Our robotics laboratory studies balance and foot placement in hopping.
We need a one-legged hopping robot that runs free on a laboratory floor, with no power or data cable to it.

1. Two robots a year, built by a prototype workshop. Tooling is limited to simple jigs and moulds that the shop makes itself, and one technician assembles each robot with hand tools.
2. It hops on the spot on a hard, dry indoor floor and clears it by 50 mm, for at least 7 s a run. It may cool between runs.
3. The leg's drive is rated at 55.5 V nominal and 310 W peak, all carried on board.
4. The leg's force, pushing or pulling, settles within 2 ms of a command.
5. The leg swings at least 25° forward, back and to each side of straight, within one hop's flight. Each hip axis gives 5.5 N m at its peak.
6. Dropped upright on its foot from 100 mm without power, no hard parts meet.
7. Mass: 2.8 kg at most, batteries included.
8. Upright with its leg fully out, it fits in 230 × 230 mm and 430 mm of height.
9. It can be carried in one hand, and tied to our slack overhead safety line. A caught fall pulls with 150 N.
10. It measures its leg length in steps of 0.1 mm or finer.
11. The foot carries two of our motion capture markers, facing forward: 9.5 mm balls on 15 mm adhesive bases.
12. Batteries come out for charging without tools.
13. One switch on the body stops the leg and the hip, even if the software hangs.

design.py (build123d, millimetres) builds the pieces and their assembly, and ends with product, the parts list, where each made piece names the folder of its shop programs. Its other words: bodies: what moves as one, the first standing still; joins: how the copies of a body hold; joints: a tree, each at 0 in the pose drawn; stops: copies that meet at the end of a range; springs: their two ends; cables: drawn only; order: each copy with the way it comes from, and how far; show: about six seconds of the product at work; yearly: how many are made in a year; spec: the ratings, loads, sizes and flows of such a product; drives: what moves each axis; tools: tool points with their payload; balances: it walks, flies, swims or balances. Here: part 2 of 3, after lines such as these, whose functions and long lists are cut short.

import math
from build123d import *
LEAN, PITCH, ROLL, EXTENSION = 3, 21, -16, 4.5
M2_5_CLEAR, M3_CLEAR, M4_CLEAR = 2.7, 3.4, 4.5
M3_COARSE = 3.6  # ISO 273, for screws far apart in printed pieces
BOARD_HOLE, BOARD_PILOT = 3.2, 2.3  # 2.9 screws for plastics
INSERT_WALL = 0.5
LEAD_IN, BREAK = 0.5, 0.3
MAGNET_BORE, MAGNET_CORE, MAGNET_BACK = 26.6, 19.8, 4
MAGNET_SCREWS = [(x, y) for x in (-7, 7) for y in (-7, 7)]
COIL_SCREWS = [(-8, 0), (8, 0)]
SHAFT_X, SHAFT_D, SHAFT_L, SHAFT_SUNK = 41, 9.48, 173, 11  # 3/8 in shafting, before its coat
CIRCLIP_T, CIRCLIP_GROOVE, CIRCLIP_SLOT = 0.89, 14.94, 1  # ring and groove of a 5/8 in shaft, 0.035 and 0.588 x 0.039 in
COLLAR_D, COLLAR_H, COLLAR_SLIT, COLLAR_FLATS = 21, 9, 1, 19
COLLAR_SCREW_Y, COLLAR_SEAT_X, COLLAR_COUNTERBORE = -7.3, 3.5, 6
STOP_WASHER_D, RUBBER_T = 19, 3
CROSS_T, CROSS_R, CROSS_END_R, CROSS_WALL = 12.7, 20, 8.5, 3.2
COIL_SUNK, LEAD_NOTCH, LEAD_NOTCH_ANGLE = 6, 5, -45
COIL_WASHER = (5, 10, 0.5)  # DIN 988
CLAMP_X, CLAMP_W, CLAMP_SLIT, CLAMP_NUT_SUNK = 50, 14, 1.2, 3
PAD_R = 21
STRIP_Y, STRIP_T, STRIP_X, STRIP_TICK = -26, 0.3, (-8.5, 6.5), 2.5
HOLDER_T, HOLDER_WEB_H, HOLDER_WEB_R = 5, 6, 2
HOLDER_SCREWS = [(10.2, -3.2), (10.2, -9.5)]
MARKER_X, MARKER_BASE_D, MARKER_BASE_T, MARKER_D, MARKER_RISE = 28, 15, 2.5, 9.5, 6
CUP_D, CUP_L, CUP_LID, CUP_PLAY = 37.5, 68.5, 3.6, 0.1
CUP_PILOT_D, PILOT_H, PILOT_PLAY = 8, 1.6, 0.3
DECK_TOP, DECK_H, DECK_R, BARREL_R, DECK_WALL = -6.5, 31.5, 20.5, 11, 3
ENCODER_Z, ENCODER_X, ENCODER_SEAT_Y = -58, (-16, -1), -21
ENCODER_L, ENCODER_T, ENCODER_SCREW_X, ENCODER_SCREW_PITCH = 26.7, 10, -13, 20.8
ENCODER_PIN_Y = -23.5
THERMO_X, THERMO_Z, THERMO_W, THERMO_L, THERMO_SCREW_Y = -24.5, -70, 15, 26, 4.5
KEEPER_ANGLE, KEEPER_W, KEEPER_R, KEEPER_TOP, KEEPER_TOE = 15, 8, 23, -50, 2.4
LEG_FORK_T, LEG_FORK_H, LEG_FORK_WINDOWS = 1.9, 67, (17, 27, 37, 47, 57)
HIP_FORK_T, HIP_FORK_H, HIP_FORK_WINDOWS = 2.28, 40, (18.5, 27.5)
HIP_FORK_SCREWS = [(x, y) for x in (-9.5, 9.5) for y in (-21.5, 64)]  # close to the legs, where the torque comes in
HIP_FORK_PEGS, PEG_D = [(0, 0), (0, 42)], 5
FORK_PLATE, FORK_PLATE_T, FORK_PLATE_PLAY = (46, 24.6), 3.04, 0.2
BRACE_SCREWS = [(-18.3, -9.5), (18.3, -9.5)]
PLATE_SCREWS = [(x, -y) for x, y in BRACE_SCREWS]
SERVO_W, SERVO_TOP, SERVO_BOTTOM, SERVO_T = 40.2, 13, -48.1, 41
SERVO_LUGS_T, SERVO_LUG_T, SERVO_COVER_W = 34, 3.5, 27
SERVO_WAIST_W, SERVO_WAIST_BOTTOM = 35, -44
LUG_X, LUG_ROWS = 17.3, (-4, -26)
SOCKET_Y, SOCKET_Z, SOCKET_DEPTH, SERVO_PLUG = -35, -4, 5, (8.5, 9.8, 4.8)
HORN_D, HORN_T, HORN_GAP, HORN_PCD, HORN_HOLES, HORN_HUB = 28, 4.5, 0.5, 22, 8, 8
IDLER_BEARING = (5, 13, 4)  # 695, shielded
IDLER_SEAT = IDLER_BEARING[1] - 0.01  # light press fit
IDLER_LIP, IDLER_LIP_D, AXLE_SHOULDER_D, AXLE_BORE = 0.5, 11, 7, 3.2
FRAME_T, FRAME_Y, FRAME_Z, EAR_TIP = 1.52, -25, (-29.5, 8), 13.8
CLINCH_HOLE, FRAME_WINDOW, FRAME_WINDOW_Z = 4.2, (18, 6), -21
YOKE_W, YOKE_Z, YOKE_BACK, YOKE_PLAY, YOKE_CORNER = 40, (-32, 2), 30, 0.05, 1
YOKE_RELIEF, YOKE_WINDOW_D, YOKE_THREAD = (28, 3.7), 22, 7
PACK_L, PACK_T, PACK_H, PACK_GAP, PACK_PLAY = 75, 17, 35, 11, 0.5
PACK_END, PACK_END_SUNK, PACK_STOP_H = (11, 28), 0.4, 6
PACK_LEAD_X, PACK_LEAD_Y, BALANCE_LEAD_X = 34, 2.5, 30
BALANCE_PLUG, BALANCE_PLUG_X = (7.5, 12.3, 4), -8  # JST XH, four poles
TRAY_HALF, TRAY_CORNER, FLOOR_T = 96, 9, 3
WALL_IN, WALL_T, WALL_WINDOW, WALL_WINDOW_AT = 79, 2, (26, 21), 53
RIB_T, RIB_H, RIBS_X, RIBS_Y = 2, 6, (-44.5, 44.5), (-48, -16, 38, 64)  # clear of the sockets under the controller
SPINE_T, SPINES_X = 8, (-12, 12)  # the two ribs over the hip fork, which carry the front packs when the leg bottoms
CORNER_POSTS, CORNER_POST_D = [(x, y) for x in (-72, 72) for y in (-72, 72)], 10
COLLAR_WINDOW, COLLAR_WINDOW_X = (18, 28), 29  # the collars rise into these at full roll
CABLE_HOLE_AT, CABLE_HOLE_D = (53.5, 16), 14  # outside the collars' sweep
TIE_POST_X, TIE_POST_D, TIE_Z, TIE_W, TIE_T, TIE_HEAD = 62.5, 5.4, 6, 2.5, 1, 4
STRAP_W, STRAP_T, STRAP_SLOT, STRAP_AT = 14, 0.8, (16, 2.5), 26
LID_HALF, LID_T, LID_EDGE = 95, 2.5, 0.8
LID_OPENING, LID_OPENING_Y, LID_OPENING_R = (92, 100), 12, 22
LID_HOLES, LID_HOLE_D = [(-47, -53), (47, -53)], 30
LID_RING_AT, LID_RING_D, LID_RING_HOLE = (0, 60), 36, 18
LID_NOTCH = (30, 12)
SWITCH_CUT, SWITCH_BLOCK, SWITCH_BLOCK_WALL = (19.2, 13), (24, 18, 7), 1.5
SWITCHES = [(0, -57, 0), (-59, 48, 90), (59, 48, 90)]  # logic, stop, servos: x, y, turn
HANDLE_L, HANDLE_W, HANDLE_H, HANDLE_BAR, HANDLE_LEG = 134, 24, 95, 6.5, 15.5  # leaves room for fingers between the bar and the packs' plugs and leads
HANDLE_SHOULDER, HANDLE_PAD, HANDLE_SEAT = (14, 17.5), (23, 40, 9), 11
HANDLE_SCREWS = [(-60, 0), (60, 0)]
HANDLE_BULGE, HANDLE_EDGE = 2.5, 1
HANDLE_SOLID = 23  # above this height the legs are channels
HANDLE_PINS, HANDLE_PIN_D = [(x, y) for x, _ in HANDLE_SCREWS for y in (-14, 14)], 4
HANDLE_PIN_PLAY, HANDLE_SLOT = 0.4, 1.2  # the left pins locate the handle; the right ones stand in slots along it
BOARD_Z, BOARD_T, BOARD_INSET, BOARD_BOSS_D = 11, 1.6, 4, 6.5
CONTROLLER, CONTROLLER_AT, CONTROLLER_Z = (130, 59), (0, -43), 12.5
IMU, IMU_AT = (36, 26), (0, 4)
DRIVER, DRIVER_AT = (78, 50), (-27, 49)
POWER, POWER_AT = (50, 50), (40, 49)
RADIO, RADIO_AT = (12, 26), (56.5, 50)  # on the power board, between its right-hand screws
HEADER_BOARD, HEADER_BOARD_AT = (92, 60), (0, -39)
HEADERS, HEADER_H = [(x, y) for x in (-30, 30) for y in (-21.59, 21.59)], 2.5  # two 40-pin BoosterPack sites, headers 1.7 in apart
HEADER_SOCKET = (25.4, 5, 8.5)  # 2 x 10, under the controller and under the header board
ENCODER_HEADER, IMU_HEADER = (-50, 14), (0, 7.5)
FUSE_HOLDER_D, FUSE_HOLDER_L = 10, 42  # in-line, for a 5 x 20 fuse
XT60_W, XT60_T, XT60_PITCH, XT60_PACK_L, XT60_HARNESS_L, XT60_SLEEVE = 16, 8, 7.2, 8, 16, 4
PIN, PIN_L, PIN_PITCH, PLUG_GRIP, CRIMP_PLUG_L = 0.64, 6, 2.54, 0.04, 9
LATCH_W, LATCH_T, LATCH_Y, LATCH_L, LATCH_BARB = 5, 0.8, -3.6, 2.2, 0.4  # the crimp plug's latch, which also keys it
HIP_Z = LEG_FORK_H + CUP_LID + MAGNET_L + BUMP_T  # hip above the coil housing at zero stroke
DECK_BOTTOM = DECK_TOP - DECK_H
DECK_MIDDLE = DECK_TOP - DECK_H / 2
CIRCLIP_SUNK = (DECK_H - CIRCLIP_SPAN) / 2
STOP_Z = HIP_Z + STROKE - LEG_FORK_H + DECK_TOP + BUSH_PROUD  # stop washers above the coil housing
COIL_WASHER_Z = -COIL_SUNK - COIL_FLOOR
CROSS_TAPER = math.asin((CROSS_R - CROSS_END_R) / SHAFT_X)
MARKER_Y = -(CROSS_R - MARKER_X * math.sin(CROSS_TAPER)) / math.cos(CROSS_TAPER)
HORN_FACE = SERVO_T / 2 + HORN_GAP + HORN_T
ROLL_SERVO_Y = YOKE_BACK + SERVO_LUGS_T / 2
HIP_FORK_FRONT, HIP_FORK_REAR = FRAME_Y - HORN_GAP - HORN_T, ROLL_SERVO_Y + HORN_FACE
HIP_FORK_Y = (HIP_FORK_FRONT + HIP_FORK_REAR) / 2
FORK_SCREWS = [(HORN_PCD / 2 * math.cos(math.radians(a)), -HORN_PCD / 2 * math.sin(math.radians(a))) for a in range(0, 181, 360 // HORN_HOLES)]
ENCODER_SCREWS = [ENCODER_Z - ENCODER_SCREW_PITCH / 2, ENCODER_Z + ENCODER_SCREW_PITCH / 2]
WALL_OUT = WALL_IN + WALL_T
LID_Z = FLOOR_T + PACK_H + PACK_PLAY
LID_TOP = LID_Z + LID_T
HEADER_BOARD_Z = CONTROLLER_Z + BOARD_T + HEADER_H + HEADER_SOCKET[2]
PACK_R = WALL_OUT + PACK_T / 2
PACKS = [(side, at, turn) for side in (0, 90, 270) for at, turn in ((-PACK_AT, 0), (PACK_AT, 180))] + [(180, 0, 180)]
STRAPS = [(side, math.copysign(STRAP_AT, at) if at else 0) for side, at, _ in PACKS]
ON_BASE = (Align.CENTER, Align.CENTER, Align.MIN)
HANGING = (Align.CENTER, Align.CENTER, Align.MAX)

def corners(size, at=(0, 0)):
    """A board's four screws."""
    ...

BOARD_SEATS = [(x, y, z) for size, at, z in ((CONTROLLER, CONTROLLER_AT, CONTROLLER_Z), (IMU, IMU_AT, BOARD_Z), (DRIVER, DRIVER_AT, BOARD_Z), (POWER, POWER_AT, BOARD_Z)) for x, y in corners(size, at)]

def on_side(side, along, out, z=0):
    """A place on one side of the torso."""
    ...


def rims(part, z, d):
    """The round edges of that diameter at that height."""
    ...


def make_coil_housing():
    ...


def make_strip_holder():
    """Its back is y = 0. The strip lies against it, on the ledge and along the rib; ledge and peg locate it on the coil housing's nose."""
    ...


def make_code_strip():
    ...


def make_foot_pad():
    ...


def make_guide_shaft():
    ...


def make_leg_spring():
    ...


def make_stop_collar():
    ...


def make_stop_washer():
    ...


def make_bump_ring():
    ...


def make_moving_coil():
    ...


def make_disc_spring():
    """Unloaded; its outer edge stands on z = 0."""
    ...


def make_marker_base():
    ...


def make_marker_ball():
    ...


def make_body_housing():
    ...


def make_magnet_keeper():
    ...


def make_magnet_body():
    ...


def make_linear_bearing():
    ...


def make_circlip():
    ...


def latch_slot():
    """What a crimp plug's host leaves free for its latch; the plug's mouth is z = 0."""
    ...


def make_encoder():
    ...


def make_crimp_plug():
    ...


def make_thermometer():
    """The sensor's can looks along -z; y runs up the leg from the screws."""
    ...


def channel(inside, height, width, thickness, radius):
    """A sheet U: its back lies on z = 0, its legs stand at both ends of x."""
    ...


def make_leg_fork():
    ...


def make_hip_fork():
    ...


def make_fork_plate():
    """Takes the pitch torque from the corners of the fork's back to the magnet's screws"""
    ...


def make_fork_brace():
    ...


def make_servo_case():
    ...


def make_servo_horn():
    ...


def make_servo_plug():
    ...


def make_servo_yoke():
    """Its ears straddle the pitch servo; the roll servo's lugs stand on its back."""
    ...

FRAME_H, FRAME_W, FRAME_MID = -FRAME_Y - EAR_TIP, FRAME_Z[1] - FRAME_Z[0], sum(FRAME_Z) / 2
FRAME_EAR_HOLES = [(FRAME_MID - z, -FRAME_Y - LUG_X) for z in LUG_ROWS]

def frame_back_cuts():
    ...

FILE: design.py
def make_front_frame():
    """Carries the roll idler across the pitch servo's side; y runs down the thigh."""
    blank = channel(SERVO_LUGS_T, FRAME_H, FRAME_W, FRAME_T, FRAME_T)
    with BuildPart() as frame:
        add(blank)
        extrude(frame_back_cuts(), amount=FRAME_T, mode=Mode.SUBTRACT)
        with BuildSketch(Plane.YZ):
            with Locations(*FRAME_EAR_HOLES):
                Circle(M2_5_CLEAR / 2)
        extrude(amount=SERVO_LUGS_T, both=True, mode=Mode.SUBTRACT)
    return frame.part


AXLE_SHOULDER = HORN_GAP + IDLER_LIP
AXLE_L = AXLE_SHOULDER + IDLER_BEARING[2] - 0.1  # short of the ring, so that the washer clamps it


def make_idler_disc():
    with BuildPart() as disc:
        Cylinder(HORN_D / 2, HORN_T, align=ON_BASE)
        Hole(IDLER_LIP_D / 2)
        with Locations((0, 0, IDLER_LIP)):
            Cylinder(IDLER_SEAT / 2, HORN_T, align=ON_BASE, mode=Mode.SUBTRACT)
        chamfer(rims(disc, 0, HORN_D) + rims(disc, HORN_T, HORN_D) + rims(disc, HORN_T, IDLER_SEAT), BREAK)
        with PolarLocations(HORN_PCD / 2, HORN_HOLES):
            Hole(2.5 / 2)
    return disc.part


def make_idler_axle():
    """The same bush serves as the coil's sleeve."""
    with BuildPart() as axle:
        Cylinder(IDLER_BEARING[0] / 2, AXLE_L, align=ON_BASE)
        chamfer(rims(axle, AXLE_L, IDLER_BEARING[0]), BREAK)
        Cylinder(AXLE_SHOULDER_D / 2, AXLE_SHOULDER, align=ON_BASE)
        Hole(AXLE_BORE / 2)
    return axle.part


def ring(bore, outside, thickness):
    with BuildPart() as plain:
        Cylinder(outside / 2, thickness, align=ON_BASE)
        Hole(bore / 2)
    return plain.part


def make_idler_inner_ring():
    return ring(IDLER_BEARING[0], 7.6, IDLER_BEARING[2])


def make_idler_outer_ring():
    return ring(7.7, IDLER_BEARING[1], IDLER_BEARING[2])


# ================================================================ Torso


def plate_plan(half):
    """Outline of floor and lid, with the straps' slots."""
    with BuildSketch() as plan:
        Rectangle(2 * half, 2 * half)
        chamfer(plan.vertices(), TRAY_CORNER)
        fillet(plan.vertices(), 6)
        with Locations(*[on_side(side, at, WALL_IN - STRAP_SLOT[1] / 2) for side, at in STRAPS]):
            Rectangle(*STRAP_SLOT, mode=Mode.SUBTRACT)
    return plan.sketch


def make_tray():
    wall_h = LID_Z - FLOOR_T
    with BuildPart() as tray:
        extrude(plate_plan(TRAY_HALF), amount=FLOOR_T)
        with BuildSketch(Plane.XY.offset(FLOOR_T)):
            with PolarLocations(WALL_IN + WALL_T / 2, 4):
                Rectangle(WALL_T, 2 * WALL_OUT)
            with GridLocations(2 * WALL_OUT, 2 * WALL_OUT, 2, 2):
                Circle(0.6 * WALL_T)
            with Locations(*[on_side(side, 0, (WALL_IN + LID_HALF) / 2) for side in (0, 90, 270)]):  # hollow dividers
                RectangleRounded(PACK_GAP - 2 * PACK_PLAY, LID_HALF - WALL_IN, 2)
                Rectangle(PACK_GAP - 2 * PACK_PLAY - 2 * WALL_T, LID_HALF - WALL_IN - 2 * WALL_T, mode=Mode.SUBTRACT)
            with Locations(*[on_side(180, way * (PACK_L / 2 + PACK_PLAY + WALL_T / 2), WALL_OUT) for way in (-1, 1)]):
                Rectangle(WALL_T, LID_HALF - WALL_OUT, align=(Align.CENTER, Align.MAX))
            with Locations(*CORNER_POSTS, *HANDLE_SCREWS):
                Circle(CORNER_POST_D / 2)
            with PolarLocations((CORNER_POSTS[-1][0] + WALL_IN) / 2 * math.sqrt(2), 4, 45):  # webs from the posts to the walls
                Rectangle(CORNER_POST_D, RIB_T)
            with Locations(*[(math.copysign(abs(x) + WALL_IN, x) / 2, y) for x, y in HANDLE_SCREWS]):
                Rectangle(WALL_IN - HANDLE_SCREWS[1][0], RIB_T)
        extrude(amount=wall_h)
        with Locations(*[on_side(side, way * (WALL_OUT + WALL_T / 2), WALL_OUT, FLOOR_T) for side in (0, 90, 180, 270) for way in (-1, 1)]):  # low stops leave the packs' outer ends bare
            Box(WALL_T, LID_HALF - WALL_OUT, PACK_STOP_H, align=(Align.CENTER, Align.MAX, Align.MIN))
        for side, at in [(side, at) for side in (0, 90, 180, 270) for at in (-WALL_WINDOW_AT, WALL_WINDOW_AT)]:
            place = on_side(side, at + (side == 180) * math.copysign(5, at), WALL_IN, FLOOR_T + wall_h / 2) * Rot(90, 0, 0)
            with BuildSketch(Plane(place)):
                RectangleRounded(*WALL_WINDOW, 4)
            extrude(amount=WALL_T, mode=Mode.SUBTRACT)
        with BuildSketch(Plane.XY.offset(FLOOR_T)):  # ribs lead the packs' weight to the fork
            with Locations(*[(x, 0) for x in RIBS_X]):
                Rectangle(RIB_T, 2 * WALL_IN)
            with Locations(*[(x, 0) for x in SPINES_X]):
                Rectangle(SPINE_T, 2 * WALL_IN)
            with Locations(*[(0, y) for y in RIBS_Y]):
                Rectangle(2 * WALL_IN, RIB_T)
            with Locations(*HIP_FORK_SCREWS):
                Circle(4.5)
        extrude(amount=RIB_H)
        for x, y, z in BOARD_SEATS:
            with Locations((x, y)):
                Cylinder(BOARD_BOSS_D / 2, z, align=ON_BASE)
                Cylinder(BOARD_PILOT / 2, z, align=ON_BASE, mode=Mode.SUBTRACT)
        with Locations(*HIP_FORK_PEGS):
            Cylinder(PEG_D / 2, PILOT_H, align=HANGING)
        chamfer(rims(tray, -PILOT_H, PEG_D), LEAD_IN)
        with Locations(*HIP_FORK_SCREWS):
            Cylinder(3 / 2 + INSERT_WALL, FLOOR_T + RIB_H, align=ON_BASE, mode=Mode.SUBTRACT)
        for places, thread in ((CORNER_POSTS, 3), (HANDLE_SCREWS, 4)):
            with Locations(*[(x, y, LID_Z) for x, y in places]):
                Cylinder(thread / 2 + INSERT_WALL, 9, align=HANGING, mode=Mode.SUBTRACT)
        with BuildSketch():
            with Locations((-COLLAR_WINDOW_X, 0), (COLLAR_WINDOW_X, 0)):
                RectangleRounded(*COLLAR_WINDOW, 4)
            with Locations((0, CABLE_HOLE_AT[1])):
                with GridLocations(2 * CABLE_HOLE_AT[0], 0, 2, 1):
                    Circle(CABLE_HOLE_D / 2)
        extrude(amount=FLOOR_T, mode=Mode.SUBTRACT)
        chamfer(rims(tray, 0, CABLE_HOLE_D) + rims(tray, FLOOR_T, CABLE_HOLE_D), LEAD_IN)
        with Locations((-TIE_POST_X, CABLE_HOLE_AT[1]), (TIE_POST_X, CABLE_HOLE_AT[1])):  # the leg's leads are tied to these posts
            Cylinder(TIE_POST_D / 2, BOARD_Z, align=ON_BASE)
    return tray.part


def make_lid():
    outline = plate_plan(LID_HALF)
    switches = [Pos(x, y) * Rot(0, 0, turn) for x, y, turn in SWITCHES]
    length, width, rise = SWITCH_BLOCK
    with BuildPart() as lid:
        with BuildSketch() as plan:
            add(outline)
            with Locations((0, LID_OPENING_Y)):
                RectangleRounded(*LID_OPENING, LID_OPENING_R, mode=Mode.SUBTRACT)
            with Locations(LID_RING_AT):
                Circle(LID_RING_D / 2)
            fillet([v for v in plan.vertices() if abs(math.dist((v.X, v.Y), LID_RING_AT) - LID_RING_D / 2) < 0.01 and v.Y > LID_RING_AT[1]], 3)
            with Locations(*[on_side(side, 0, LID_HALF) for side in (0, 90, 270)], on_side(180, -PACK_LEAD_X, LID_HALF)):  # the packs' leads rise here
                RectangleRounded(LID_NOTCH[0], 2 * LID_NOTCH[1], 4, mode=Mode.SUBTRACT)
            for places, d in ((LID_HOLES, LID_HOLE_D), ([LID_RING_AT], LID_RING_HOLE)):
                with Locations(*places):
                    Circle(d / 2, mode=Mode.SUBTRACT)
        extrude(amount=LID_T)
        faces = lid.faces().filter_by(Axis.Z)
        fillet([e for face in faces for wire in face.wires() if wire.length > 2 * sum(STRAP_SLOT) + 1 for e in wire.edges()], LID_EDGE)  # every edge that a lead passes
        with Locations(*switches):  # a hollow block for each switch
            Box(length, width, LID_T + rise, align=ON_BASE)
            Box(length - 2 * SWITCH_BLOCK_WALL, width - 2 * SWITCH_BLOCK_WALL, rise, align=ON_BASE, mode=Mode.SUBTRACT)
            Box(*SWITCH_CUT, LID_T + rise, align=ON_BASE, mode=Mode.SUBTRACT)
        pin_hole = HANDLE_PIN_D + HANDLE_PIN_PLAY
        for places, d in ((CORNER_POSTS, M3_COARSE), (HANDLE_SCREWS, M4_CLEAR), (HANDLE_PINS[:2], pin_hole)):
            with Locations(*places):
                Hole(d / 2)
        with BuildSketch():
            with Locations(*HANDLE_PINS[2:]):
                SlotCenterToCenter(HANDLE_SLOT, pin_hole)
        extrude(amount=LID_T, mode=Mode.SUBTRACT)
    return lid.part


def make_handle():
    out, (cut_x, cut_z) = HANDLE_L / 2, HANDLE_SHOULDER
    with BuildPart() as handle:
        with BuildSketch(Plane.XZ):
            Polygon((-out, 0), (out, 0), (out, HANDLE_H - cut_z), (out - cut_x, HANDLE_H), (cut_x - out, HANDLE_H), (-out, HANDLE_H - cut_z), align=None)
            RectangleRounded(HANDLE_L - 2 * HANDLE_LEG, 2 * (HANDLE_H - HANDLE_BAR), 5, mode=Mode.SUBTRACT)
        extrude(amount=HANDLE_W / 2, both=True)
        fillet(handle.edges().filter_by(Axis.X).group_by(Axis.Z)[-1], HANDLE_EDGE)
        with BuildSketch():
            with Locations(*HANDLE_SCREWS):
                RectangleRounded(*HANDLE_PAD[:2], 2)
        extrude(amount=HANDLE_PAD[2])
        fillet([e for face in handle.faces().filter_by(Plane.XY) if abs(face.center().Z - HANDLE_PAD[2]) < 0.01 for e in face.edges() if abs(e.center().Y) > HANDLE_W / 2 + 1 or abs(e.center().X) > out + 1 or abs(e.center().X) < out - HANDLE_LEG - 1], HANDLE_EDGE)
        with BuildSketch():  # each leg is rounded outside its screw
            with Locations((-out, 0), (out, 0)):
                Ellipse(HANDLE_BULGE, HANDLE_W / 2 - 2)
        extrude(amount=HANDLE_SOLID)
        with BuildSketch(Plane.XY.offset(HANDLE_SOLID)):  # upper legs and shoulders are hollowed between two cheeks
            with Locations((-out, 0), (out, 0)):
                RectangleRounded(2 * cut_x - 3, HANDLE_W - 5, 2)
        extrude(amount=HANDLE_H, mode=Mode.SUBTRACT)
        with Locations(*[(x, y, HANDLE_H) for x, y in HANDLE_SCREWS]):
            CounterBoreHole(M4_CLEAR / 2, 4.2, HANDLE_H - HANDLE_SEAT)
        with Locations(*HANDLE_PINS):
            Cylinder(HANDLE_PIN_D / 2, 2, align=HANGING)
        chamfer(rims(handle, -2, HANDLE_PIN_D), LEAD_IN)
    return handle.part


def make_battery_pack():
    """Its leads leave the top at the +x end."""
    with BuildPart() as pack:
        with BuildSketch() as plan:
            Rectangle(PACK_L, PACK_T)
            fillet(plan.vertices().group_by(Axis.X)[-1], 4)
            fillet(plan.vertices().group_by(Axis.X)[0], 2.5)
        extrude(amount=PACK_H)
        fillet(pack.edges().group_by(Axis.Z)[0] + pack.edges().group_by(Axis.Z)[-1], 1.5)
        with BuildSketch(Plane.YZ.offset(-PACK_L / 2)):  # mouth of the shrink sleeve
            with Locations((0, PACK_H / 2)):
                SlotOverall(*PACK_END[::-1], rotation=90)
        extrude(amount=PACK_END_SUNK, mode=Mode.SUBTRACT)
    return pack.part


def make_pack_strap():
    """A loop round pack, wall, floor and lid."""
    face = WALL_OUT + PACK_T
    with BuildPart() as strap:
        with BuildSketch(Plane.YZ):
            inside = Polygon((-WALL_IN, 0), (-WALL_IN, LID_TOP), (-LID_HALF, LID_TOP), (-face, PACK_H + 1.5), (-face, FLOOR_T + 1.5), (-TRAY_HALF, 0), align=None, mode=Mode.PRIVATE)
            offset(inside, STRAP_T)
            add(inside, mode=Mode.SUBTRACT)
        extrude(amount=STRAP_W / 2, both=True)
    return strap.part


def make_cable_tie():
    """Round its post at the origin and the leads beside it"""
    with BuildPart() as tie:
        with BuildSketch():
            with Locations((-TIE_POST_D / 2, 0)):
                SlotCenterToCenter(TIE_POST_D, TIE_POST_D + 2 * TIE_T)
                SlotCenterToCenter(TIE_POST_D, TIE_POST_D, mode=Mode.SUBTRACT)
        extrude(amount=TIE_W / 2, both=True)
        with Locations((TIE_POST_D / 2 + TIE_T / 2, 0)):
            Box(TIE_HEAD, TIE_HEAD, TIE_HEAD, align=(Align.MIN, Align.CENTER, Align.CENTER))
    return tie.part


def xt60_section(width, thickness):
    with BuildSketch(Plane.YZ) as section:
        Rectangle(width, thickness)
        chamfer(section.vertices().group_by(Axis.X)[0], thickness / 3)  # keys the negative side
    return section.sketch


def xt60_half(length, way):
    """A shell along x with its grip recesses and two sleeved solder cups."""
    section = xt60_section(XT60_W, XT60_T)
    with BuildPart() as half:
        extrude(section, amount=length, dir=(way, 0, 0))
        with Locations((way * (length - 4), 1, -XT60_T / 2), (way * (length - 4), 1, XT60_T / 2)):
            Box(4.5, 10, 1, mode=Mode.SUBTRACT)
        with BuildSketch(Plane.YZ.offset(way * length)):
            with GridLocations(XT60_PITCH, 0, 2, 1):
                Circle(2.2)
        extrude(amount=way * XT60_SLEEVE)
    return half.part


def make_pack_plug():
    shell, nose = xt60_half(XT60_PACK_L, -1), xt60_section(XT60_W - 2.2, XT60_T - 2.2)
    with BuildPart() as plug:
        add(shell)
        extrude(nose, amount=7, dir=(1, 0, 0))
    return plug.part


def make_harness_plug():
    shell, nose = xt60_half(XT60_HARNESS_L, 1), xt60_section(XT60_W - 2.2, XT60_T - 2.2)
    with BuildPart() as plug:
        add(shell)
        extrude(nose, amount=7.5, dir=(1, 0, 0), mode=Mode.SUBTRACT)
    return plug.part


def make_balance_plug():
    """Its lead enters at the origin."""
    length, width, thickness = BALANCE_PLUG
    with BuildPart() as plug:
        Box(length, width, thickness, align=(Align.MAX, Align.CENTER, Align.CENTER))
        with Locations((-length / 2, 0, thickness / 2)):
            with GridLocations(0, 7.5, 1, 2):  # keys
                Box(length, 0.8, 0.7, align=ON_BASE)
        with BuildSketch(Plane.YZ.offset(-length)):
            with GridLocations(2.5, 0, 4, 1):
                Rectangle(1, 1)
        extrude(amount=5, mode=Mode.SUBTRACT)
    return plug.part


def make_fuse_holder():
    """Its two halves screw together over the fuse; a lead leaves each end of x."""
    r, half = FUSE_HOLDER_D / 2, FUSE_HOLDER_L / 2
    with BuildPart() as holder:
        with BuildSketch():
            Polygon((-half, 0), (half, 0), (half, r / 2), (half - r, r - 0.5), (r, r - 0.5), (r, r), (0.3, r), (0, r - 0.5), (-0.3, r), (-r, r), (-r, r - 0.5), (r - half, r - 0.5), (-half, r / 2), align=None)
        revolve(axis=Axis.X)
    return holder.part


SWITCH_BODY, SWITCH_TABS, SWITCH_TAB_X = 11, 17.1, 3.5


def make_rocker_switch():
    with BuildPart() as switch:
        Box(21, 15, 2, align=ON_BASE)
        Box(19, 12.7, SWITCH_BODY, align=HANGING)
        with BuildSketch(Plane.XZ):
            Polygon((-8.3, 2), (8.3, 2), (8.3, 5.1), (-8.3, 3), align=None)
        extrude(amount=5, both=True)
        with BuildSketch(Plane.XZ):  # snap barbs
            Polygon((9.5, -7), (10.1, -LID_T), (-10.1, -LID_T), (-9.5, -7), align=None)
        extrude(amount=3, both=True)
        with Locations((-SWITCH_TAB_X, 0), (SWITCH_TAB_X, 0)):
            Box(0.8, 4.8, SWITCH_TABS, align=HANGING)
    return switch.part


def bare_board(size, screwed=True):
    with BuildPart() as board:
        with BuildSketch():
            RectangleRounded(*size, 2)
            if screwed:
                with Locations(*corners(size)):
                    Circle(BOARD_HOLE / 2, mode=Mode.SUBTRACT)
        extrude(amount=BOARD_T)
    return board.part


def make_coil_driver():
    return bare_board(DRIVER)


def make_power_board():
    return bare_board(POWER)


def make_radio_receiver():
    """Stands on its soldered pin strip, so that the power board's low parts have room under it."""
    width, length = RADIO
    with BuildPart() as receiver:
        with Locations((0, 0, HEADER_H)):
            Box(width, length, BOARD_T, align=ON_BASE)
        with Locations(((PIN_PITCH - width) / 2, 0)):
            Box(PIN_PITCH, 7 * PIN_PITCH, HEADER_H, align=ON_BASE)
        with Locations((0, -3, HEADER_H + BOARD_T)):
            Box(8, 12, 2, align=ON_BASE)  # receiver and decoder
        with Locations((0, 9.5, HEADER_H + BOARD_T + 2.4)):
            Cylinder(2.5, 11, rotation=(0, 90, 0))  # coiled aerial
    return receiver.part


def make_header_board():
    """Plugs on to the controller's four headers, and gives each lead a keyed, latching socket of its own size"""
    return bare_board(HEADER_BOARD, screwed=False)


def make_header_socket():
    with BuildPart() as strip:
        Box(*HEADER_SOCKET, align=ON_BASE)
        with GridLocations(PIN_PITCH, PIN_PITCH, 10, 2):
            Box(PIN - PLUG_GRIP, PIN - PLUG_GRIP, PIN_L + 0.5, align=ON_BASE, mode=Mode.SUBTRACT)
    return strip.part


def pin_header(columns, rows):
    with BuildPart() as strip:
        Box(columns * PIN_PITCH, rows * PIN_PITCH, HEADER_H, align=ON_BASE)
        with GridLocations(PIN_PITCH, PIN_PITCH, columns, rows):
            Box(PIN, PIN, HEADER_H + PIN_L, align=ON_BASE)
    return strip.part


def make_controller():
    board, wide, narrow = bare_board(CONTROLLER), pin_header(10, 2), pin_header(1, 5)
    with BuildPart() as module:
        add(board)
        with Locations(*HEADERS):  # its stacking sockets
            Box(*HEADER_SOCKET, align=HANGING)
        with Locations((0, 0, BOARD_T)):
            with Locations(*HEADERS):
                add(wide)
            with Locations(ENCODER_HEADER):
                add(narrow)
            with Locations((0, 8)):
                Box(14, 14, 1.6, align=ON_BASE)  # processor
            with Locations((42, 0)):
                Box(10, 10, 1.6, align=ON_BASE)  # debug probe
            with Locations((CONTROLLER[0] / 2 - 4.5, -8)):
                Box(9, 7.7, 4, align=ON_BASE)  # mini USB
    return module.part


def make_inertial_module():
    board, pins, slot = bare_board(IMU), pin_header(5, 1), latch_slot()
    with BuildPart() as module:
        add(board)
        with Locations((0, -2, BOARD_T)):
            Box(12, 12, 2.6, align=ON_BASE)
        with Locations(Pos(*IMU_HEADER, BOARD_T) * Rot(0, 0, 180)):
            add(pins)
            Box(LATCH_W + 2.5, 1.5 - LATCH_Y, HEADER_H, align=(Align.CENTER, Align.MAX, Align.MIN))  # catch for the plug's latch
            add(slot.moved(Pos(0, 0, HEADER_H)), mode=Mode.SUBTRACT)
    return module.part


# ================================================================ Standard parts

SOCKET_HEADS = {2.5: (4.5, 2.5, 2), 3: (5.5, 3, 2.5), 4: (7, 4, 3)}  # ISO 4762: head, height, key
BUTTON_HEADS = {2.5: (4.7, 1.4, 1.5), 3: (5.7, 1.65, 2)}  # ISO 7380
PAN_HEADS = {2.2: (4.2, 1.8), 2.5: (5, 2.1), 2.9: (5.5, 2.4)}
NUTS = {2.5: (5, 2), 4: (7, 3.2)}  # ISO 4032: across flats, height


def make_socket_screw(d, length):
    head, height, key = SOCKET_HEADS[d]
    with BuildPart() as screw:
        Cylinder(head / 2, height, align=ON_BASE)
        chamfer(rims(screw, height, head), d / 10)
        Cylinder(d / 2, length, align=HANGING)
        with BuildSketch(Plane.XY.offset(height)):
            RegularPolygon(key / 2, 6, major_radius=False)
        extrude(amount=-height * 0.55, mode=Mode.SUBTRACT)
    return screw.part


def make_button_screw(d, length):
    head, height, key = BUTTON_HEADS[d]
    with BuildPart() as screw:
        with BuildSketch(Plane.XZ):
            with BuildLine():
                Polyline((0.7 * key, height), (0, height), (0, -length), (d / 2, -length), (d / 2, 0), (head / 2, 0), (head / 2, 0.25))
                RadiusArc((head / 2, 0.25), (0.7 * key, height), -head / 2)
            make_face()
        revolve(axis=Axis.Z)
        with BuildSketch(Plane.XY.offset(height)):
            RegularPolygon(key / 2, 6, major_radius=False)
        extrude(amount=-height * 0.7, mode=Mode.SUBTRACT)
    return screw.part


def make_pan_screw(d, length, pointed=True):
    head, height = PAN_HEADS[d]
    point = 0.8 * d * pointed
    with BuildPart() as screw:
        Cylinder(head / 2, height, align=ON_BASE)
        fillet(rims(screw, height, head), height / 2)
        Cylinder(d / 2, length - point, align=HANGING)
        if pointed:
            with Locations((0, 0, -length)):
                Cone(d / 10, d / 2, point, align=ON_BASE)
        with Locations(Pos(0, 0, height), Pos(0, 0, height) * Rot(0, 0, 90)):
            Box(d, d / 4, height / 2, align=HANGING, mode=Mode.SUBTRACT)
    return screw.part


def make_nut(d):
    flats, height = NUTS[d]
    with BuildPart() as nut:
        with BuildSketch():
            RegularPolygon(flats / 2, 6, major_radius=False)
            Circle(d / 2, mode=Mode.SUBTRACT)
        extrude(amount=height)
    return nut.part


def make_insert(d, length):
    with BuildPart() as insert:
        Cylinder(d / 2 + INSERT_WALL, length, align=HANGING)
        Hole(d / 2)
    return insert.part


def make_clinch_nut():
    with BuildPart() as nut:
        Cylinder(6.3 / 2, 1.5, align=ON_BASE)
        Cylinder(CLINCH_HOLE / 2, 0.9, align=HANGING)
        Hole(3 / 2)
    return nut.part


# ================================================================ Frames of the four links

X, Y, Z = Vector(1, 0, 0), Vector(0, 1, 0), Vector(0, 0, 1)


def seat(at, out, across=None):
    """A place whose z points out of a face."""
    return Location(Plane(at, x_dir=across or (Y if abs(out.X) > 0.9 else X), z_dir=out))


def point(frame, x=0, y=0, z=0):
    return [round(v, 3) for v in (frame * Pos(x, y, z)).position]


def way(frame, x, y, z):
    return [round(v, 6) for v in ((frame * Pos(x, y, z)).position - frame.position).normalized()]


FOOT = Pos(0, 0, PAD_R) * Rot(0, LEAN, 0) * Pos(0, 0, CROSS_T)  # top of the coil housing
SHANK = FOOT * Pos(0, 0, HIP_Z + EXTENSION)  # centre of the hip
THIGH = SHANK * Rot(PITCH, 0, 0)
TORSO = THIGH * Rot(0, ROLL, 0)
CUP = SHANK * Pos(0, 0, -LEG_FORK_H)
TRAY = TORSO * Pos(0, 0, HIP_FORK_H)

PITCH_SERVO, ROLL_SERVO = seat((0, 0, 0), X), seat((0, ROLL_SERVO_Y, 0), Y, -X)
PITCH_IDLER, ROLL_IDLER = seat((-SERVO_T / 2, 0, 0), -X, -Y), seat((0, FRAME_Y, 0), -Y)
IDLER_AXLES = [THIGH * PITCH_IDLER, THIGH * ROLL_IDLER]
IDLER_DISCS = [SHANK * PITCH_IDLER, TORSO * ROLL_IDLER]
SERVO_PLUGS = [THIGH * servo * Pos(side * (SERVO_WAIST_W / 2 - SOCKET_DEPTH), SOCKET_Y, SOCKET_Z) * Rot(0, 0, 90 - 90 * side) for servo, side in ((PITCH_SERVO, -1), (ROLL_SERVO, 1))]
HORN_SCREW_PLACES = [SHANK * seat((s * (HORN_FACE + LEG_FORK_T), u, v), X * s) for s in (1, -1) for u, v in FORK_SCREWS]
HORN_SCREW_PLACES += [TORSO * seat((u, y + s * HIP_FORK_T, -v), Y * s) for s, y in ((1, HIP_FORK_REAR), (-1, HIP_FORK_FRONT)) for u, v in FORK_SCREWS]
COLLARS = [FOOT * Pos(s * SHAFT_X, 0, STOP_Z + RUBBER_T + COLLAR_H / 2) * Rot(0, 90 - 90 * s, 0) for s in (-1, 1)]
MARKERS = [FOOT * Pos(s * MARKER_X, MARKER_Y, -CROSS_T / 2) * Rot(0, 0, s * math.degrees(CROSS_TAPER)) * Rot(90, 0, 0) for s in (-1, 1)]
THERMOMETER = CUP * seat((THERMO_X, 0, THERMO_Z), -X, -Y)
ENCODER_PLUG = CUP * seat((ENCODER_X[0], ENCODER_PIN_Y, ENCODER_Z), -X, Z)
CRIMP_PLUGS = [TRAY * Pos(*IMU_AT, BOARD_Z + BOARD_T + HEADER_H) * Pos(IMU_HEADER) * Rot(0, 0, 180), ENCODER_PLUG]
HEADER_SOCKETS = [Pos(*CONTROLLER_AT, CONTROLLER_Z + BOARD_T + HEADER_H) * Pos(at) for at in HEADERS]
PACK_PLACES = [on_side(side, at, PACK_R, FLOOR_T) * Rot(0, 0, turn) for side, at, turn in PACKS]
BALANCE_PLACES = [place * Pos(BALANCE_PLUG_X, 0, LID_TOP - FLOOR_T + BALANCE_PLUG[2] / 2) for place in PACK_PLACES]
TIE_PLACES = [Pos(s * TIE_POST_X, CABLE_HOLE_AT[1], TIE_Z) * Rot(0, 0, 90 - 90 * s) for s in (-1, 1)]
SWITCH_PLACES = [Pos(x, y, LID_TOP + SWITCH_BLOCK[2]) * Rot(0, 0, turn) for x, y, turn in SWITCHES]
# Each pack's plug above the tray: x, y, z, heading, rise, twist
PLUGS = [(-8, -4, 90.5, 90, 0, 0), (41, -37, 71, 180, 0, 90), (62, -19, 70, 180, -15, 90), (62, 19, 70, 180, -15, 90), (-54, -19, 65, 0, 15, 90), (-63, -47, 51, -40, 0, 90), (22, 54, 64, 230, 0, 90)]
PLUG_PLACES = [Pos(x, y, z) * Rot(0, 0, heading) * Rot(0, -rise, 0) * Rot(twist, 0, 0) for x, y, z, heading, rise, twist in PLUGS]
# The in-line fuses of the logic, coil and servo rails: x, y, z, heading, rise
FUSES = [(-8, -19, 67, 125, -20), (2, -28, 53, 195, 0), (-7, 19, 60, 230, -15)]
FUSE_PLACES = [Pos(x, y, z) * Rot(0, 0, heading) * Rot(0, -rise, 0) for x, y, z, heading, rise in FUSES]

if __name__ == "__main__":
    SIDES = (-1, 1)
    servo_case, servo_horn, servo_plug = make_servo_case(), make_servo_horn(), make_servo_plug()
    idler_disc, idler_axle, inner_ring, outer_ring = make_idler_disc(), make_idler_axle(), make_idler_inner_ring(), make_idler_outer_ring()
    pack, strap, switch = make_battery_pack(), make_pack_strap(), make_rocker_switch()
    pack_plug, harness_plug, balance_plug, crimp_plug = make_pack_plug(), make_harness_plug(), make_balance_plug(), make_crimp_plug()
    shaft, spring, collar, stop_washer = make_guide_shaft(), make_leg_spring(), make_stop_collar(), make_stop_washer()
    bush, circlip, marker_base, marker_ball = make_linear_bearing(), make_circlip(), make_marker_base(), make_marker_ball()
    plate_screw, horn_screw, brace_screw = (make_button_screw(2.5, length) for length in (5, 6, 8))

    lug_screw, cable_tie = make_socket_screw(2.5, 40), make_cable_tie()
    header_socket, fuse_holder, coil_washer, disc_spring = make_header_socket(), make_fuse_holder(), ring(*COIL_WASHER), make_disc_spring()
    button_m3x6, button_m3x8, button_m3x10, button_m3x12 = (make_button_screw(3, length) for length in (6, 8, 10, 12))
    socket_m3x10, socket_m4x16, socket_m4x20 = (make_socket_screw(*size) for size in ((3, 10), (4, 16), (4, 20)))
    board_screw, long_tapper, short_tapper, encoder_screw = make_pan_screw(2.9, 9.5), make_pan_screw(2.2, 13), make_pan_screw(2.2, 6.5), make_pan_screw(2.5, 14, False)
    insert_m2_5, insert_m3, insert_m4 = make_insert(2.5, 4), make_insert(3, 5), make_insert(4, 6)
    nut_m2_5, nut_m4, washer_m3, washer_m4 = make_nut(2.5), make_nut(4), ring(3.2, 7, 0.5), ring(4.3, 9, 0.8)
    ring_top = AXLE_SHOULDER + IDLER_BEARING[2]

    assembly = Compound(children=[
        TRAY * make_tray(),  # Tray-1
        TRAY * Pos(0, 0, LID_Z) * make_lid(),  # Lid-1
        TRAY * Pos(0, 0, LID_TOP) * make_handle(),  # Handle-1
        TRAY * seat((0, HIP_FORK_Y, 0), -Z, Y) * make_hip_fork(),  # Hip fork-1
        *[TRAY * seat((x, y, 0), -Z) * insert_m3 for x, y in HIP_FORK_SCREWS],  # Insert M3
        *[TRAY * Pos(x, y, LID_Z) * insert_m3 for x, y in CORNER_POSTS],  # Insert M3
        *[TRAY * Pos(x, y, LID_Z) * insert_m4 for x, y in HANDLE_SCREWS],  # Insert M4
        *[TRAY * seat((x, y, -HIP_FORK_T), -Z) * button_m3x6 for x, y in HIP_FORK_SCREWS],  # Hip fork screw
        *[TRAY * Pos(x, y, LID_TOP) * button_m3x8 for x, y in CORNER_POSTS],  # Lid screw
        *[TRAY * Pos(x, y, LID_TOP + HANDLE_SEAT) * socket_m4x20 for x, y in HANDLE_SCREWS],  # Handle screw
        TRAY * Pos(*CONTROLLER_AT, CONTROLLER_Z) * make_controller(),  # Controller-1
        TRAY * Pos(*HEADER_BOARD_AT, HEADER_BOARD_Z) * make_header_board(),  # Header board-1
        *[TRAY * place * header_socket for place in HEADER_SOCKETS],  # Header socket
        TRAY * Pos(*IMU_AT, BOARD_Z) * make_inertial_module(),  # Inertial module-1
        TRAY * Pos(*DRIVER_AT, BOARD_Z) * make_coil_driver(),  # Coil driver-1
        TRAY * Pos(*POWER_AT, BOARD_Z) * make_power_board(),  # Power board-1
        TRAY * Pos(*RADIO_AT, BOARD_Z + BOARD_T) * make_radio_receiver(),  # Radio receiver-1
        *[TRAY * Pos(x, y, z + BOARD_T) * board_screw for x, y, z in BOARD_SEATS],  # Board screw
        *[TRAY * place * cable_tie for place in TIE_PLACES],  # Cable tie
        *[TRAY * place * pack for place in PACK_PLACES],  # Battery pack
        *[TRAY * on_side(side, at, 0) * strap for side, at in STRAPS],  # Pack strap
        *[TRAY * place * switch for place in SWITCH_PLACES],  # Rocker switch
        *[TRAY * place * pack_plug for place in PLUG_PLACES],  # Pack plug
        *[TRAY * place * harness_plug for place in PLUG_PLACES],  # Harness plug
        *[TRAY * place * balance_plug for place in BALANCE_PLACES],  # Balance plug
        *[TRAY * place * fuse_holder for place in FUSE_PLACES],  # Fuse holder
        *[THIGH * place * servo_case for place in (PITCH_SERVO, ROLL_SERVO)],  # Servo case
        *[place * servo_horn for place in (SHANK * PITCH_SERVO, TORSO * ROLL_SERVO)],  # Servo horn
        *[place * servo_plug for place in SERVO_PLUGS],  # Servo plug
        THIGH * make_servo_yoke(),  # Servo yoke-1
        THIGH * seat((0, FRAME_Y, FRAME_MID), Y) * make_front_frame(),  # Front frame-1
        THIGH * seat((0, FRAME_Y + FRAME_T, 0), Y) * make_clinch_nut(),  # Clinch nut-1
        *[THIGH * seat((x, YOKE_BACK + SERVO_LUGS_T, z), Y) * lug_screw for x in (-LUG_X, LUG_X) for z in LUG_ROWS],  # Lug screw
        *[THIGH * seat((x, y, z), X) * lug_screw for x, y in ((YOKE_W / 2, LUG_X), (SERVO_LUGS_T / 2 + FRAME_T, -LUG_X)) for z in LUG_ROWS],  # Lug screw
        *[THIGH * seat((-SERVO_LUGS_T / 2 - FRAME_T, -LUG_X, z), -X, Z) * nut_m2_5 for z in LUG_ROWS],  # Lug nut
        *[place * idler_axle for place in IDLER_AXLES],  # Idler axle
        *[place * Pos(0, 0, AXLE_SHOULDER) * inner_ring for place in IDLER_AXLES],  # Idler inner ring
        *[place * Pos(0, 0, AXLE_SHOULDER) * outer_ring for place in IDLER_DISCS],  # Idler outer ring
        *[place * Pos(0, 0, HORN_GAP) * idler_disc for place in IDLER_DISCS],  # Idler disc
        *[place * Pos(0, 0, ring_top) * washer_m3 for place in IDLER_AXLES],  # Idler washer
        *[place * Pos(0, 0, ring_top + 0.5) * button_m3x10 for place in IDLER_AXLES],  # Idler screw
        *[place * horn_screw for place in HORN_SCREW_PLACES],  # Horn screw
        CUP * make_leg_fork(),  # Leg fork-1
        CUP * Pos(0, 0, LEG_FORK_T) * make_fork_plate(),  # Fork plate-1
        *[CUP * seat((x, y, 0), -Z) * plate_screw for x, y in PLATE_SCREWS],  # Plate screw
        CUP * Pos(0, 0, LEG_FORK_T) * make_fork_brace(),  # Fork brace-1
        *[CUP * seat((x, y, LEG_FORK_T + FORK_PLATE_T), -Z) * insert_m2_5 for x, y in BRACE_SCREWS],  # Brace insert
        *[CUP * seat((x, y, 0), -Z) * brace_screw for x, y in BRACE_SCREWS],  # Brace screw
        CUP * make_body_housing(),  # Body housing-1
        CUP * Pos(0, 0, -CUP_LID) * make_magnet_body(),  # Magnet body-1
        *[CUP * Pos(x, y, LEG_FORK_T + FORK_PLATE_T) * button_m3x12 for x, y in MAGNET_SCREWS],  # Magnet screw
        CUP * Rot(0, 0, KEEPER_ANGLE) * make_magnet_keeper(),  # Magnet keeper-1
        *[CUP * Pos(s * SHAFT_X, 0, DECK_MIDDLE) * bush for s in SIDES],  # Linear bearing
        *[CUP * Pos(s * SHAFT_X, 0, z) * Rot(0, 0, 180) * circlip for s in SIDES for z in (DECK_BOTTOM + CIRCLIP_SUNK - CIRCLIP_T, DECK_TOP - CIRCLIP_SUNK)],  # Circlip
        *[CUP * seat((ENCODER_SCREW_X, ENCODER_SEAT_Y, z), -Y) * insert_m2_5 for z in ENCODER_SCREWS],  # Encoder insert
        CUP * Pos(0, 0, ENCODER_Z) * make_encoder(),  # Encoder-1
        *[CUP * seat((ENCODER_SCREW_X, ENCODER_SEAT_Y - ENCODER_T, z), -Y) * encoder_screw for z in ENCODER_SCREWS],  # Encoder screw
        *[place * crimp_plug for place in CRIMP_PLUGS],  # Crimp plug
        THERMOMETER * make_thermometer(),  # Thermometer-1
        *[THERMOMETER * Pos(s * THERMO_SCREW_Y, 0, BOARD_T) * short_tapper for s in SIDES],  # Thermometer screw
        FOOT * make_coil_housing(),  # Coil housing-1
        FOOT * Pos(0, 0, -COIL_SUNK) * make_moving_coil(),  # Moving coil-1
        *[FOOT * seat((x, y, COIL_WASHER_Z), -Z) * coil_washer for x, y in COIL_SCREWS],  # Coil washer
        *[FOOT * seat((x, y, COIL_WASHER_Z - COIL_WASHER[2]), -Z) * disc_spring for x, y in COIL_SCREWS],  # Disc spring
        *[FOOT * Pos(x, y, -COIL_SUNK - AXLE_L) * idler_axle for x, y in COIL_SCREWS],  # Coil sleeve
        *[FOOT * seat((x, y, -COIL_SUNK - AXLE_L), -Z) * button_m3x10 for x, y in COIL_SCREWS],  # Coil screw
        FOOT * make_bump_ring(),  # Bump ring-1
        FOOT * Pos(0, 0, -CROSS_T) * make_foot_pad(),  # Foot pad-1
        FOOT * Pos(0, STRIP_Y, 0) * make_code_strip(),  # Code strip-1
        FOOT * Pos(0, STRIP_Y - STRIP_T / 2, 0) * make_strip_holder(),  # Strip holder-1
        *[FOOT * seat((x, STRIP_Y - STRIP_T / 2 - HOLDER_T, z), -Y) * long_tapper for x, z in HOLDER_SCREWS],  # Holder screw
        *[FOOT * Pos(s * SHAFT_X, 0, -SHAFT_SUNK) * shaft for s in SIDES],  # Guide shaft
        *[FOOT * seat((s * SHAFT_X, 0, -CROSS_T), -Z) * button_m3x8 for s in SIDES],  # Shaft screw
        *[FOOT * seat((s * CLAMP_X, -CLAMP_W / 2, -CROSS_T / 2), -Y) * washer_m4 for s in SIDES],  # Clamp washer
        *[FOOT * seat((s * CLAMP_X, -CLAMP_W / 2 - 0.8, -CROSS_T / 2), -Y) * socket_m4x16 for s in SIDES],  # Clamp screw
        *[FOOT * seat((s * CLAMP_X, CLAMP_W / 2 - CLAMP_NUT_SUNK, -CROSS_T / 2), Y, Z) * nut_m4 for s in SIDES],  # Clamp nut
        *[FOOT * Pos(s * SHAFT_X, 0, 0) * spring for s in SIDES],  # Leg spring
        *[FOOT * Pos(s * SHAFT_X, 0, STOP_Z) * stop_washer for s in SIDES],  # Stop washer
        *[place * collar for place in COLLARS],  # Stop collar
        *[place * seat((COLLAR_SEAT_X, COLLAR_SCREW_Y, 0), X) * socket_m3x10 for place in COLLARS],  # Collar screw
        *[place * marker_base for place in MARKERS],  # Marker base
        *[place * marker_ball for place in MARKERS],  # Marker ball
    ])


# ================================================================ Product


def copies(name, *numbers):
    """Copies 1 to n, or m to n."""
    first, last = numbers if len(numbers) == 2 else (1, *numbers)
    return [f"{name}-{k}" for k in range(first, last + 1)]


def sets(count, *names):
    return [copy for name in names for copy in copies(name, count)]


def put(names, frame, direction, travel):
    return {"put": [names] if isinstance(names, str) else names, "from": way(frame, *direction), "travel": travel}


def tapped(d, pitch, start, end):
    return {"male": False, "d": d, "pitch": pitch, "from": list(start), "to": list(end)}


def made(folder, material, finish, **more):
    return {"folder": folder, "material": material, "finish": finish, **more}


def unit(name, material, finish, grams, **more):
    return {"bought": name, "material": material, "finish": finish, "grams": grams, **more}


def horn_threads(top):
    turns = [2 * math.pi * k / HORN_HOLES for k in range(HORN_HOLES)]
    return [tapped(2.5, 0.45, (x, y, top), (x, y, top - HORN_T)) for x, y in [(HORN_PCD / 2 * math.cos(a), HORN_PCD / 2 * math.sin(a)) for a in turns]]


SERVO = "smart servo actuator MX-64T, 11.1 V, 200:1 steel gears, 5.5 N m stall, 58 rpm, 12-bit absolute encoder"
VOICE_COIL = "linear voice coil motor 31.8 x 76.2, 63.5 mm stroke, 5 N/A, 10 ohm, 3.2 mH"
MARKER = "reflective motion capture marker 9.5 mm on a self-adhesive base"
WHITE, BLACK_ANODISED = "#e9e7ea plastic", "#1c1c1e anodised aluminium"
UP, DOWN, LEFT, RIGHT, FRONT, BACK = (0, 0, 1), (0, 0, -1), (-1, 0, 0), (1, 0, 0), (0, -1, 0), (0, 1, 0)

# Every landing shakes them, so the machine screws have a nylon locking patch
pieces = {
    "Tray": made("tray", "PA12", WHITE),
    "Lid": made("lid", "PA12", WHITE),
    "Handle": made("handle", "PA12", "black plastic"),
    "Hip fork": made("hip_fork", "aluminium 5052-H32", BLACK_ANODISED),
    "Leg fork": made("leg_fork", "aluminium 5052-H32", BLACK_ANODISED),
    "Fork plate": made("fork_plate", "aluminium 5052-H32", BLACK_ANODISED),
    "Front frame": made("front_frame", "aluminium 5052-H32", BLACK_ANODISED),
    "Servo yoke": made("servo_yoke", "aluminium 6061-T6", BLACK_ANODISED, threads=[tapped(2.5, 0.45, (x, YOKE_BACK, z), (x, YOKE_BACK - YOKE_THREAD, z)) for x in (-LUG_X, LUG_X) for z in LUG_ROWS]
                       + [tapped(2.5, 0.45, (-SERVO_LUGS_T / 2, LUG_X, z), (-YOKE_W / 2, LUG_X, z)) for z in LUG_ROWS]),
    "Idler disc": made("idler_disc", "aluminium 6061-T6", "aluminium"),
    "Idler axle": made("idler_axle", "stainless steel 303", "stainless steel"),
    "Coil sleeve": made("idler_axle", "stainless steel 303", "stainless steel"),
    "Coil driver": made("coil_driver", "FR4", "green plastic"),
    "Power board": made("power_board", "FR4", "green plastic"),
    "Header board": made("header_board", "FR4", "green plastic"),
    "Fork brace": made("fork_brace", "PA12", WHITE),
    "Body housing": made("body_housing", "PA12", WHITE),
    "Magnet keeper": made("magnet_keeper", "PA12", WHITE),
    "Coil housing": made("coil_housing", "PA12", WHITE),
    "Strip holder": made("strip_holder", "PA12", WHITE),
    "Guide shaft": made("guide_shaft", "aluminium 6061-T6", BLACK_ANODISED),
    "Leg spring": made("leg_spring", "spring steel", "zinc steel"),
    "Stop collar": made("stop_collar", "aluminium 6061-T6", "aluminium"),
    "Stop washer": made("stop_washer", "rubber NR", "black rubber"),
    "Bump ring": made("bump_ring", "rubber NR", "black rubber"),
    "Foot pad": made("foot_pad", "rubber NR", "#c8962e rubber"),
    "Servo case": unit(SERVO, "PA6-GF30", "black plastic", 116, threads=[tapped(3, 0.5, (0, 0, -SERVO_T / 2), (0, 0, 6.5 - SERVO_T / 2))]),
    "Servo horn": unit(SERVO, "aluminium", "aluminium", 10, threads=horn_threads(HORN_FACE)),
    "Magnet body": unit(VOICE_COIL, "steel", "nickel steel", 340, threads=[tapped(3, 0.5, (x, y, 0), (x, y, -MAGNET_BACK)) for x, y in MAGNET_SCREWS]),
    "Moving coil": unit(VOICE_COIL, "copper", "copper", 62, threads=[tapped(3, 0.5, (x, y, 0), (x, y, 6.5)) for x, y in COIL_SCREWS]),
    "Idler inner ring": {"bought": "BEARING 695"},
    "Idler outer ring": {"bought": "BEARING 695"},
    "Linear bearing": unit("linear plain bearing 3/8 x 5/8 x 1.594 in, PTFE-lined aluminium shell", "aluminium", "aluminium", 14),
    "Circlip": unit("shaft circlip for 5/8 in, 0.035 in thick, groove 0.588 x 0.039 in", "spring steel", "blackened spring steel", 0.7),
    "Encoder": unit("transmissive optical encoder module EM1, 120 lines an inch, 5 V", "PC", "#2a2626 plastic", 4),
    "Crimp plug": unit("five-pole crimp plug, 2.54 mm, with a polarising latch", "PA6", "black plastic", 0.8),
    "Header socket": unit("socket strip 2 x 10, 2.54 mm, 8.5 mm high, gold-flashed spring contacts", "PBT-GF30", "black plastic", 0.85),
    "Fuse holder": unit("in-line fuse holder with ceramic fuse 5 x 20, T 8 A, breaking 1500 A at 150 V DC", "PA6", "black plastic", 4),
    "Code strip": unit("linear encoder code strip, polyester film, 120 lines an inch", "PET", "clear", 0.8),
    "Thermometer": unit("infrared thermometer module MLX90614, 3.3 V, I2C", "FR4", "#20242c plastic", 3),
    "Controller": unit("microcontroller development board LAUNCHXL-F28377S, 200 MHz, 5 V 0.4 A", "FR4", "#b3261e plastic", 55),
    "Inertial module": unit("inertial measurement module MTi-3 on its carrier board, 100 Hz, 3.3 V", "FR4", "#20242c plastic", 8),
    "Radio receiver": unit("433 MHz receiver and decoder module, 5 V, momentary outputs, with a hand transmitter", "FR4", "#20242c plastic", 3),
    "Battery pack": unit("lithium polymer battery pack 3S 11.1 V 1300 mAh 20C, 75 x 35 x 17", "lithium polymer", "#3b36a0 plastic", 108),
    "Pack strap": unit("hook-and-loop strap 14 x 150", "fabric", "white fabric", 1.2, flexible=True),
    "Cable tie": unit("cable tie 2.5 x 100, cut off at its head", "PA6", "black plastic", 0.2, flexible=True),
    "Pack plug": unit("XT60 plug, female, 30 A", "PA6", "#e0ac28 plastic", 3.5),
    "Harness plug": unit("XT60 plug, male, 30 A", "PA6", "#e0ac28 plastic", 3.5),
    "Balance plug": unit("four-pole crimp plug XH, 2.5 mm, polarised", "PA6", "white plastic", 0.4),
    "Servo plug": unit("three-pole crimp plug, 2.5 mm, polarised", "PA6", "white plastic", 0.4),
    "Marker base": unit(MARKER, "rubber", "black rubber", 0.5),
    "Marker ball": unit(MARKER, "PS", "#b4b2b0 plastic", 0.5),
    "Rocker switch": {"bought": "SWITCH rocker"},
    "Insert M3": {"bought": "INSERT M3x5"},
    "Insert M4": {"bought": "INSERT M4x6"},
    "Encoder insert": {"bought": "INSERT M2.5x4"},
    "Brace insert": {"bought": "INSERT M2.5x4"},
    "Clinch nut": {"bought": "CLINCH M3"},
    "Hip fork screw": {"bought": "ISO7380 M3x6"},
    "Lid screw": {"bought": "ISO7380 M3x8"},
    "Shaft screw": {"bought": "ISO7380 M3x8"},
    "Magnet screw": {"bought": "ISO7380 M3x12", "finish": "stainless steel"},
    "Plate screw": {"bought": "ISO7380 M2.5x5", "finish": "stainless steel"},
    "Brace screw": {"bought": "ISO7380 M2.5x8", "finish": "stainless steel"},
    "Idler screw": {"bought": "ISO7380 M3x10", "finish": "stainless steel"},
    "Horn screw": {"bought": "ISO7380 M2.5x6", "finish": "stainless steel"},
    "Handle screw": {"bought": "ISO4762 M4x20"},
    "Lug screw": {"bought": "ISO4762 M2.5x40", "finish": "stainless steel"},
    "Coil screw": {"bought": "ISO7380 M3x10", "finish": "stainless steel"},
    "Collar screw": {"bought": "ISO4762 M3x10", "finish": "blackened steel"},
    "Clamp screw": {"bought": "ISO4762 M4x16", "finish": "blackened steel"},
    "Encoder screw": {"bought": "ISO7045 M2.5x14"},
    "Board screw": {"bought": "TAPPING 2.9x9.5"},
    "Holder screw": {"bought": "TAPPING 2.2x13", "finish": "stainless steel"},
    "Thermometer screw": {"bought": "TAPPING 2.2x6.5"},
    "Lug nut": {"bought": "ISO4032 M2.5"},
    "Clamp nut": {"bought": "ISO4032 M4"},
    "Idler washer": {"bought": "ISO7089 M3"},
    "Clamp washer": {"bought": "ISO7089 M4"},
    "Coil washer": unit("shim ring 5 x 10 x 0.5, steel, DIN 988", "steel strip, cold rolled", "steel", 0.23),
    "Disc spring": unit("disc spring DIN 2093 B, 10 x 5.2 x 0.4, 209 N", "spring steel 51CrV4", "phosphated, dark grey", 0.18, flexible=True),
}

# No link stands still in flight; the foot, which does in stance, is taken as the base
bodies = {
    "foot": ["Coil housing-1", "Moving coil-1", "Bump ring-1", "Foot pad-1", "Code strip-1", "Strip holder-1",
             *sets(2, "Coil washer", "Disc spring", "Coil sleeve", "Coil screw", "Holder screw", "Guide shaft", "Shaft screw", "Clamp washer", "Clamp screw", "Clamp nut", "Leg spring", "Stop washer", "Stop collar", "Collar screw", "Marker base", "Marker ball")],
    "shank": ["Body housing-1", "Leg fork-1", "Servo horn-1", "Idler disc-1", "Idler outer ring-1", *copies("Horn screw", 10), "Fork plate-1", "Fork brace-1", "Magnet body-1", "Magnet keeper-1",
              "Encoder-1", "Crimp plug-2", "Thermometer-1", *sets(4, "Magnet screw", "Circlip"), *sets(2, "Plate screw", "Brace insert", "Brace screw", "Linear bearing", "Encoder insert", "Encoder screw", "Thermometer screw")],
    "thigh": ["Servo yoke-1", "Front frame-1", "Clinch nut-1", *copies("Lug screw", 8), *sets(2, "Servo case", "Servo plug", "Lug nut", "Idler axle", "Idler inner ring", "Idler washer", "Idler screw")],
    "torso": ["Tray-1", "Lid-1", "Handle-1", "Hip fork-1", "Servo horn-2", "Idler disc-2", "Idler outer ring-2", *copies("Horn screw", 11, 20), "Controller-1", "Inertial module-1", "Coil driver-1", "Power board-1",
              *copies("Board screw", len(BOARD_SEATS)), *copies("Insert M3", 8), *sets(2, "Insert M4", "Handle screw", "Cable tie"), *sets(4, "Hip fork screw", "Lid screw", "Header socket"), *sets(3, "Rocker switch", "Fuse holder"),
              "Header board-1", "Radio receiver-1", "Crimp plug-1", *sets(len(PACKS), "Battery pack", "Pack strap", "Pack plug", "Harness plug", "Balance plug")],
}

joins = [
    *[[insert, "Tray-1", "press"] for insert in copies("Insert M3", 8) + copies("Insert M4", 2)],
    *[[insert, "Body housing-1", "press"] for insert in copies("Encoder insert", 2)],
    *[[switch, "Lid-1", "snap"] for switch in copies("Rocker switch", 3)],
    *[[f"Pack strap-{k}", f"Battery pack-{k}", "tie"] for k in range(1, len(PACKS) + 1)],
    *[[f"Pack plug-{k}", f"Harness plug-{k}", "press"] for k in range(1, len(PACKS) + 1)],
    *[join for k in (1, 2) for join in (
        [f"Idler outer ring-{k}", f"Idler disc-{k}", "press"],
        [f"Servo plug-{k}", f"Servo case-{k}", "press"],
        [f"Guide shaft-{k}", "Coil housing-1", "clamp"],
        [f"Stop collar-{k}", f"Guide shaft-{k}", "clamp"],
        [f"Stop washer-{k}", f"Stop collar-{k}", "glue"],
        [f"Brace insert-{k}", "Fork brace-1", "press"],
        [f"Cable tie-{k}", "Tray-1", "tie"],
        [f"Marker base-{k}", "Coil housing-1", "glue"])],
    ["Clinch nut-1", "Front frame-1", "press"],
    *[join for strip in copies("Header socket", 4) for join in ([strip, "Header board-1", "solder"], [strip, "Controller-1", "press"])],
    ["Crimp plug-1", "Inertial module-1", "snap"],
    ["Crimp plug-2", "Encoder-1", "snap"],
    ["Radio receiver-1", "Power board-1", "solder"],
    ["Magnet keeper-1", "Body housing-1", "glue"],
    ["Foot pad-1", "Coil housing-1", "glue"],
    ["Bump ring-1", "Coil housing-1", "glue"],
    ["Code strip-1", "Strip holder-1", "glue"],
]


def idler_steps(k, out):
    return [
        put(f"Idler axle-{k}", THIGH, out, 15),
        {"group": f"idler {k}", "steps": [{"put": [f"Idler disc-{k}"]}, put([f"Idler inner ring-{k}", f"Idler outer ring-{k}"], THIGH, out, 15)]},
        put(f"@idler {k}", THIGH, out, 15),
        put(f"Idler washer-{k}", THIGH, out, 15),
        put(f"Idler screw-{k}", THIGH, out, 20),
    ]


order = [
    {"put": ["Body housing-1"]},
    put(copies("Encoder insert", 2), SHANK, FRONT, 25),
    put(copies("Linear bearing", 2), SHANK, UP, 50),
    {"put": copies("Circlip", 4), "in_place": "opened"},
    put("Magnet body-1", SHANK, DOWN, 90),
    {"group": "leg fork", "steps": [
        {"put": ["Leg fork-1"]},
        put("Fork plate-1", SHANK, UP, 75),
        put(copies("Plate screw", 2), SHANK, DOWN, 15),
        {"group": "brace", "steps": [{"put": ["Fork brace-1"]}, put(copies("Brace insert", 2), SHANK, DOWN, 10)]},
        put("@brace", SHANK, FRONT, 20),
        put(copies("Brace screw", 2), SHANK, DOWN, 15)]},
    put("@leg fork", SHANK, UP, 20),
    put(copies("Magnet screw", 4), SHANK, UP, 80),
    put("Magnet keeper-1", SHANK * Rot(0, 0, KEEPER_ANGLE), RIGHT, 45),
    put("Encoder-1", SHANK, FRONT, 30),
    put(copies("Encoder screw", 2), SHANK, FRONT, 25),
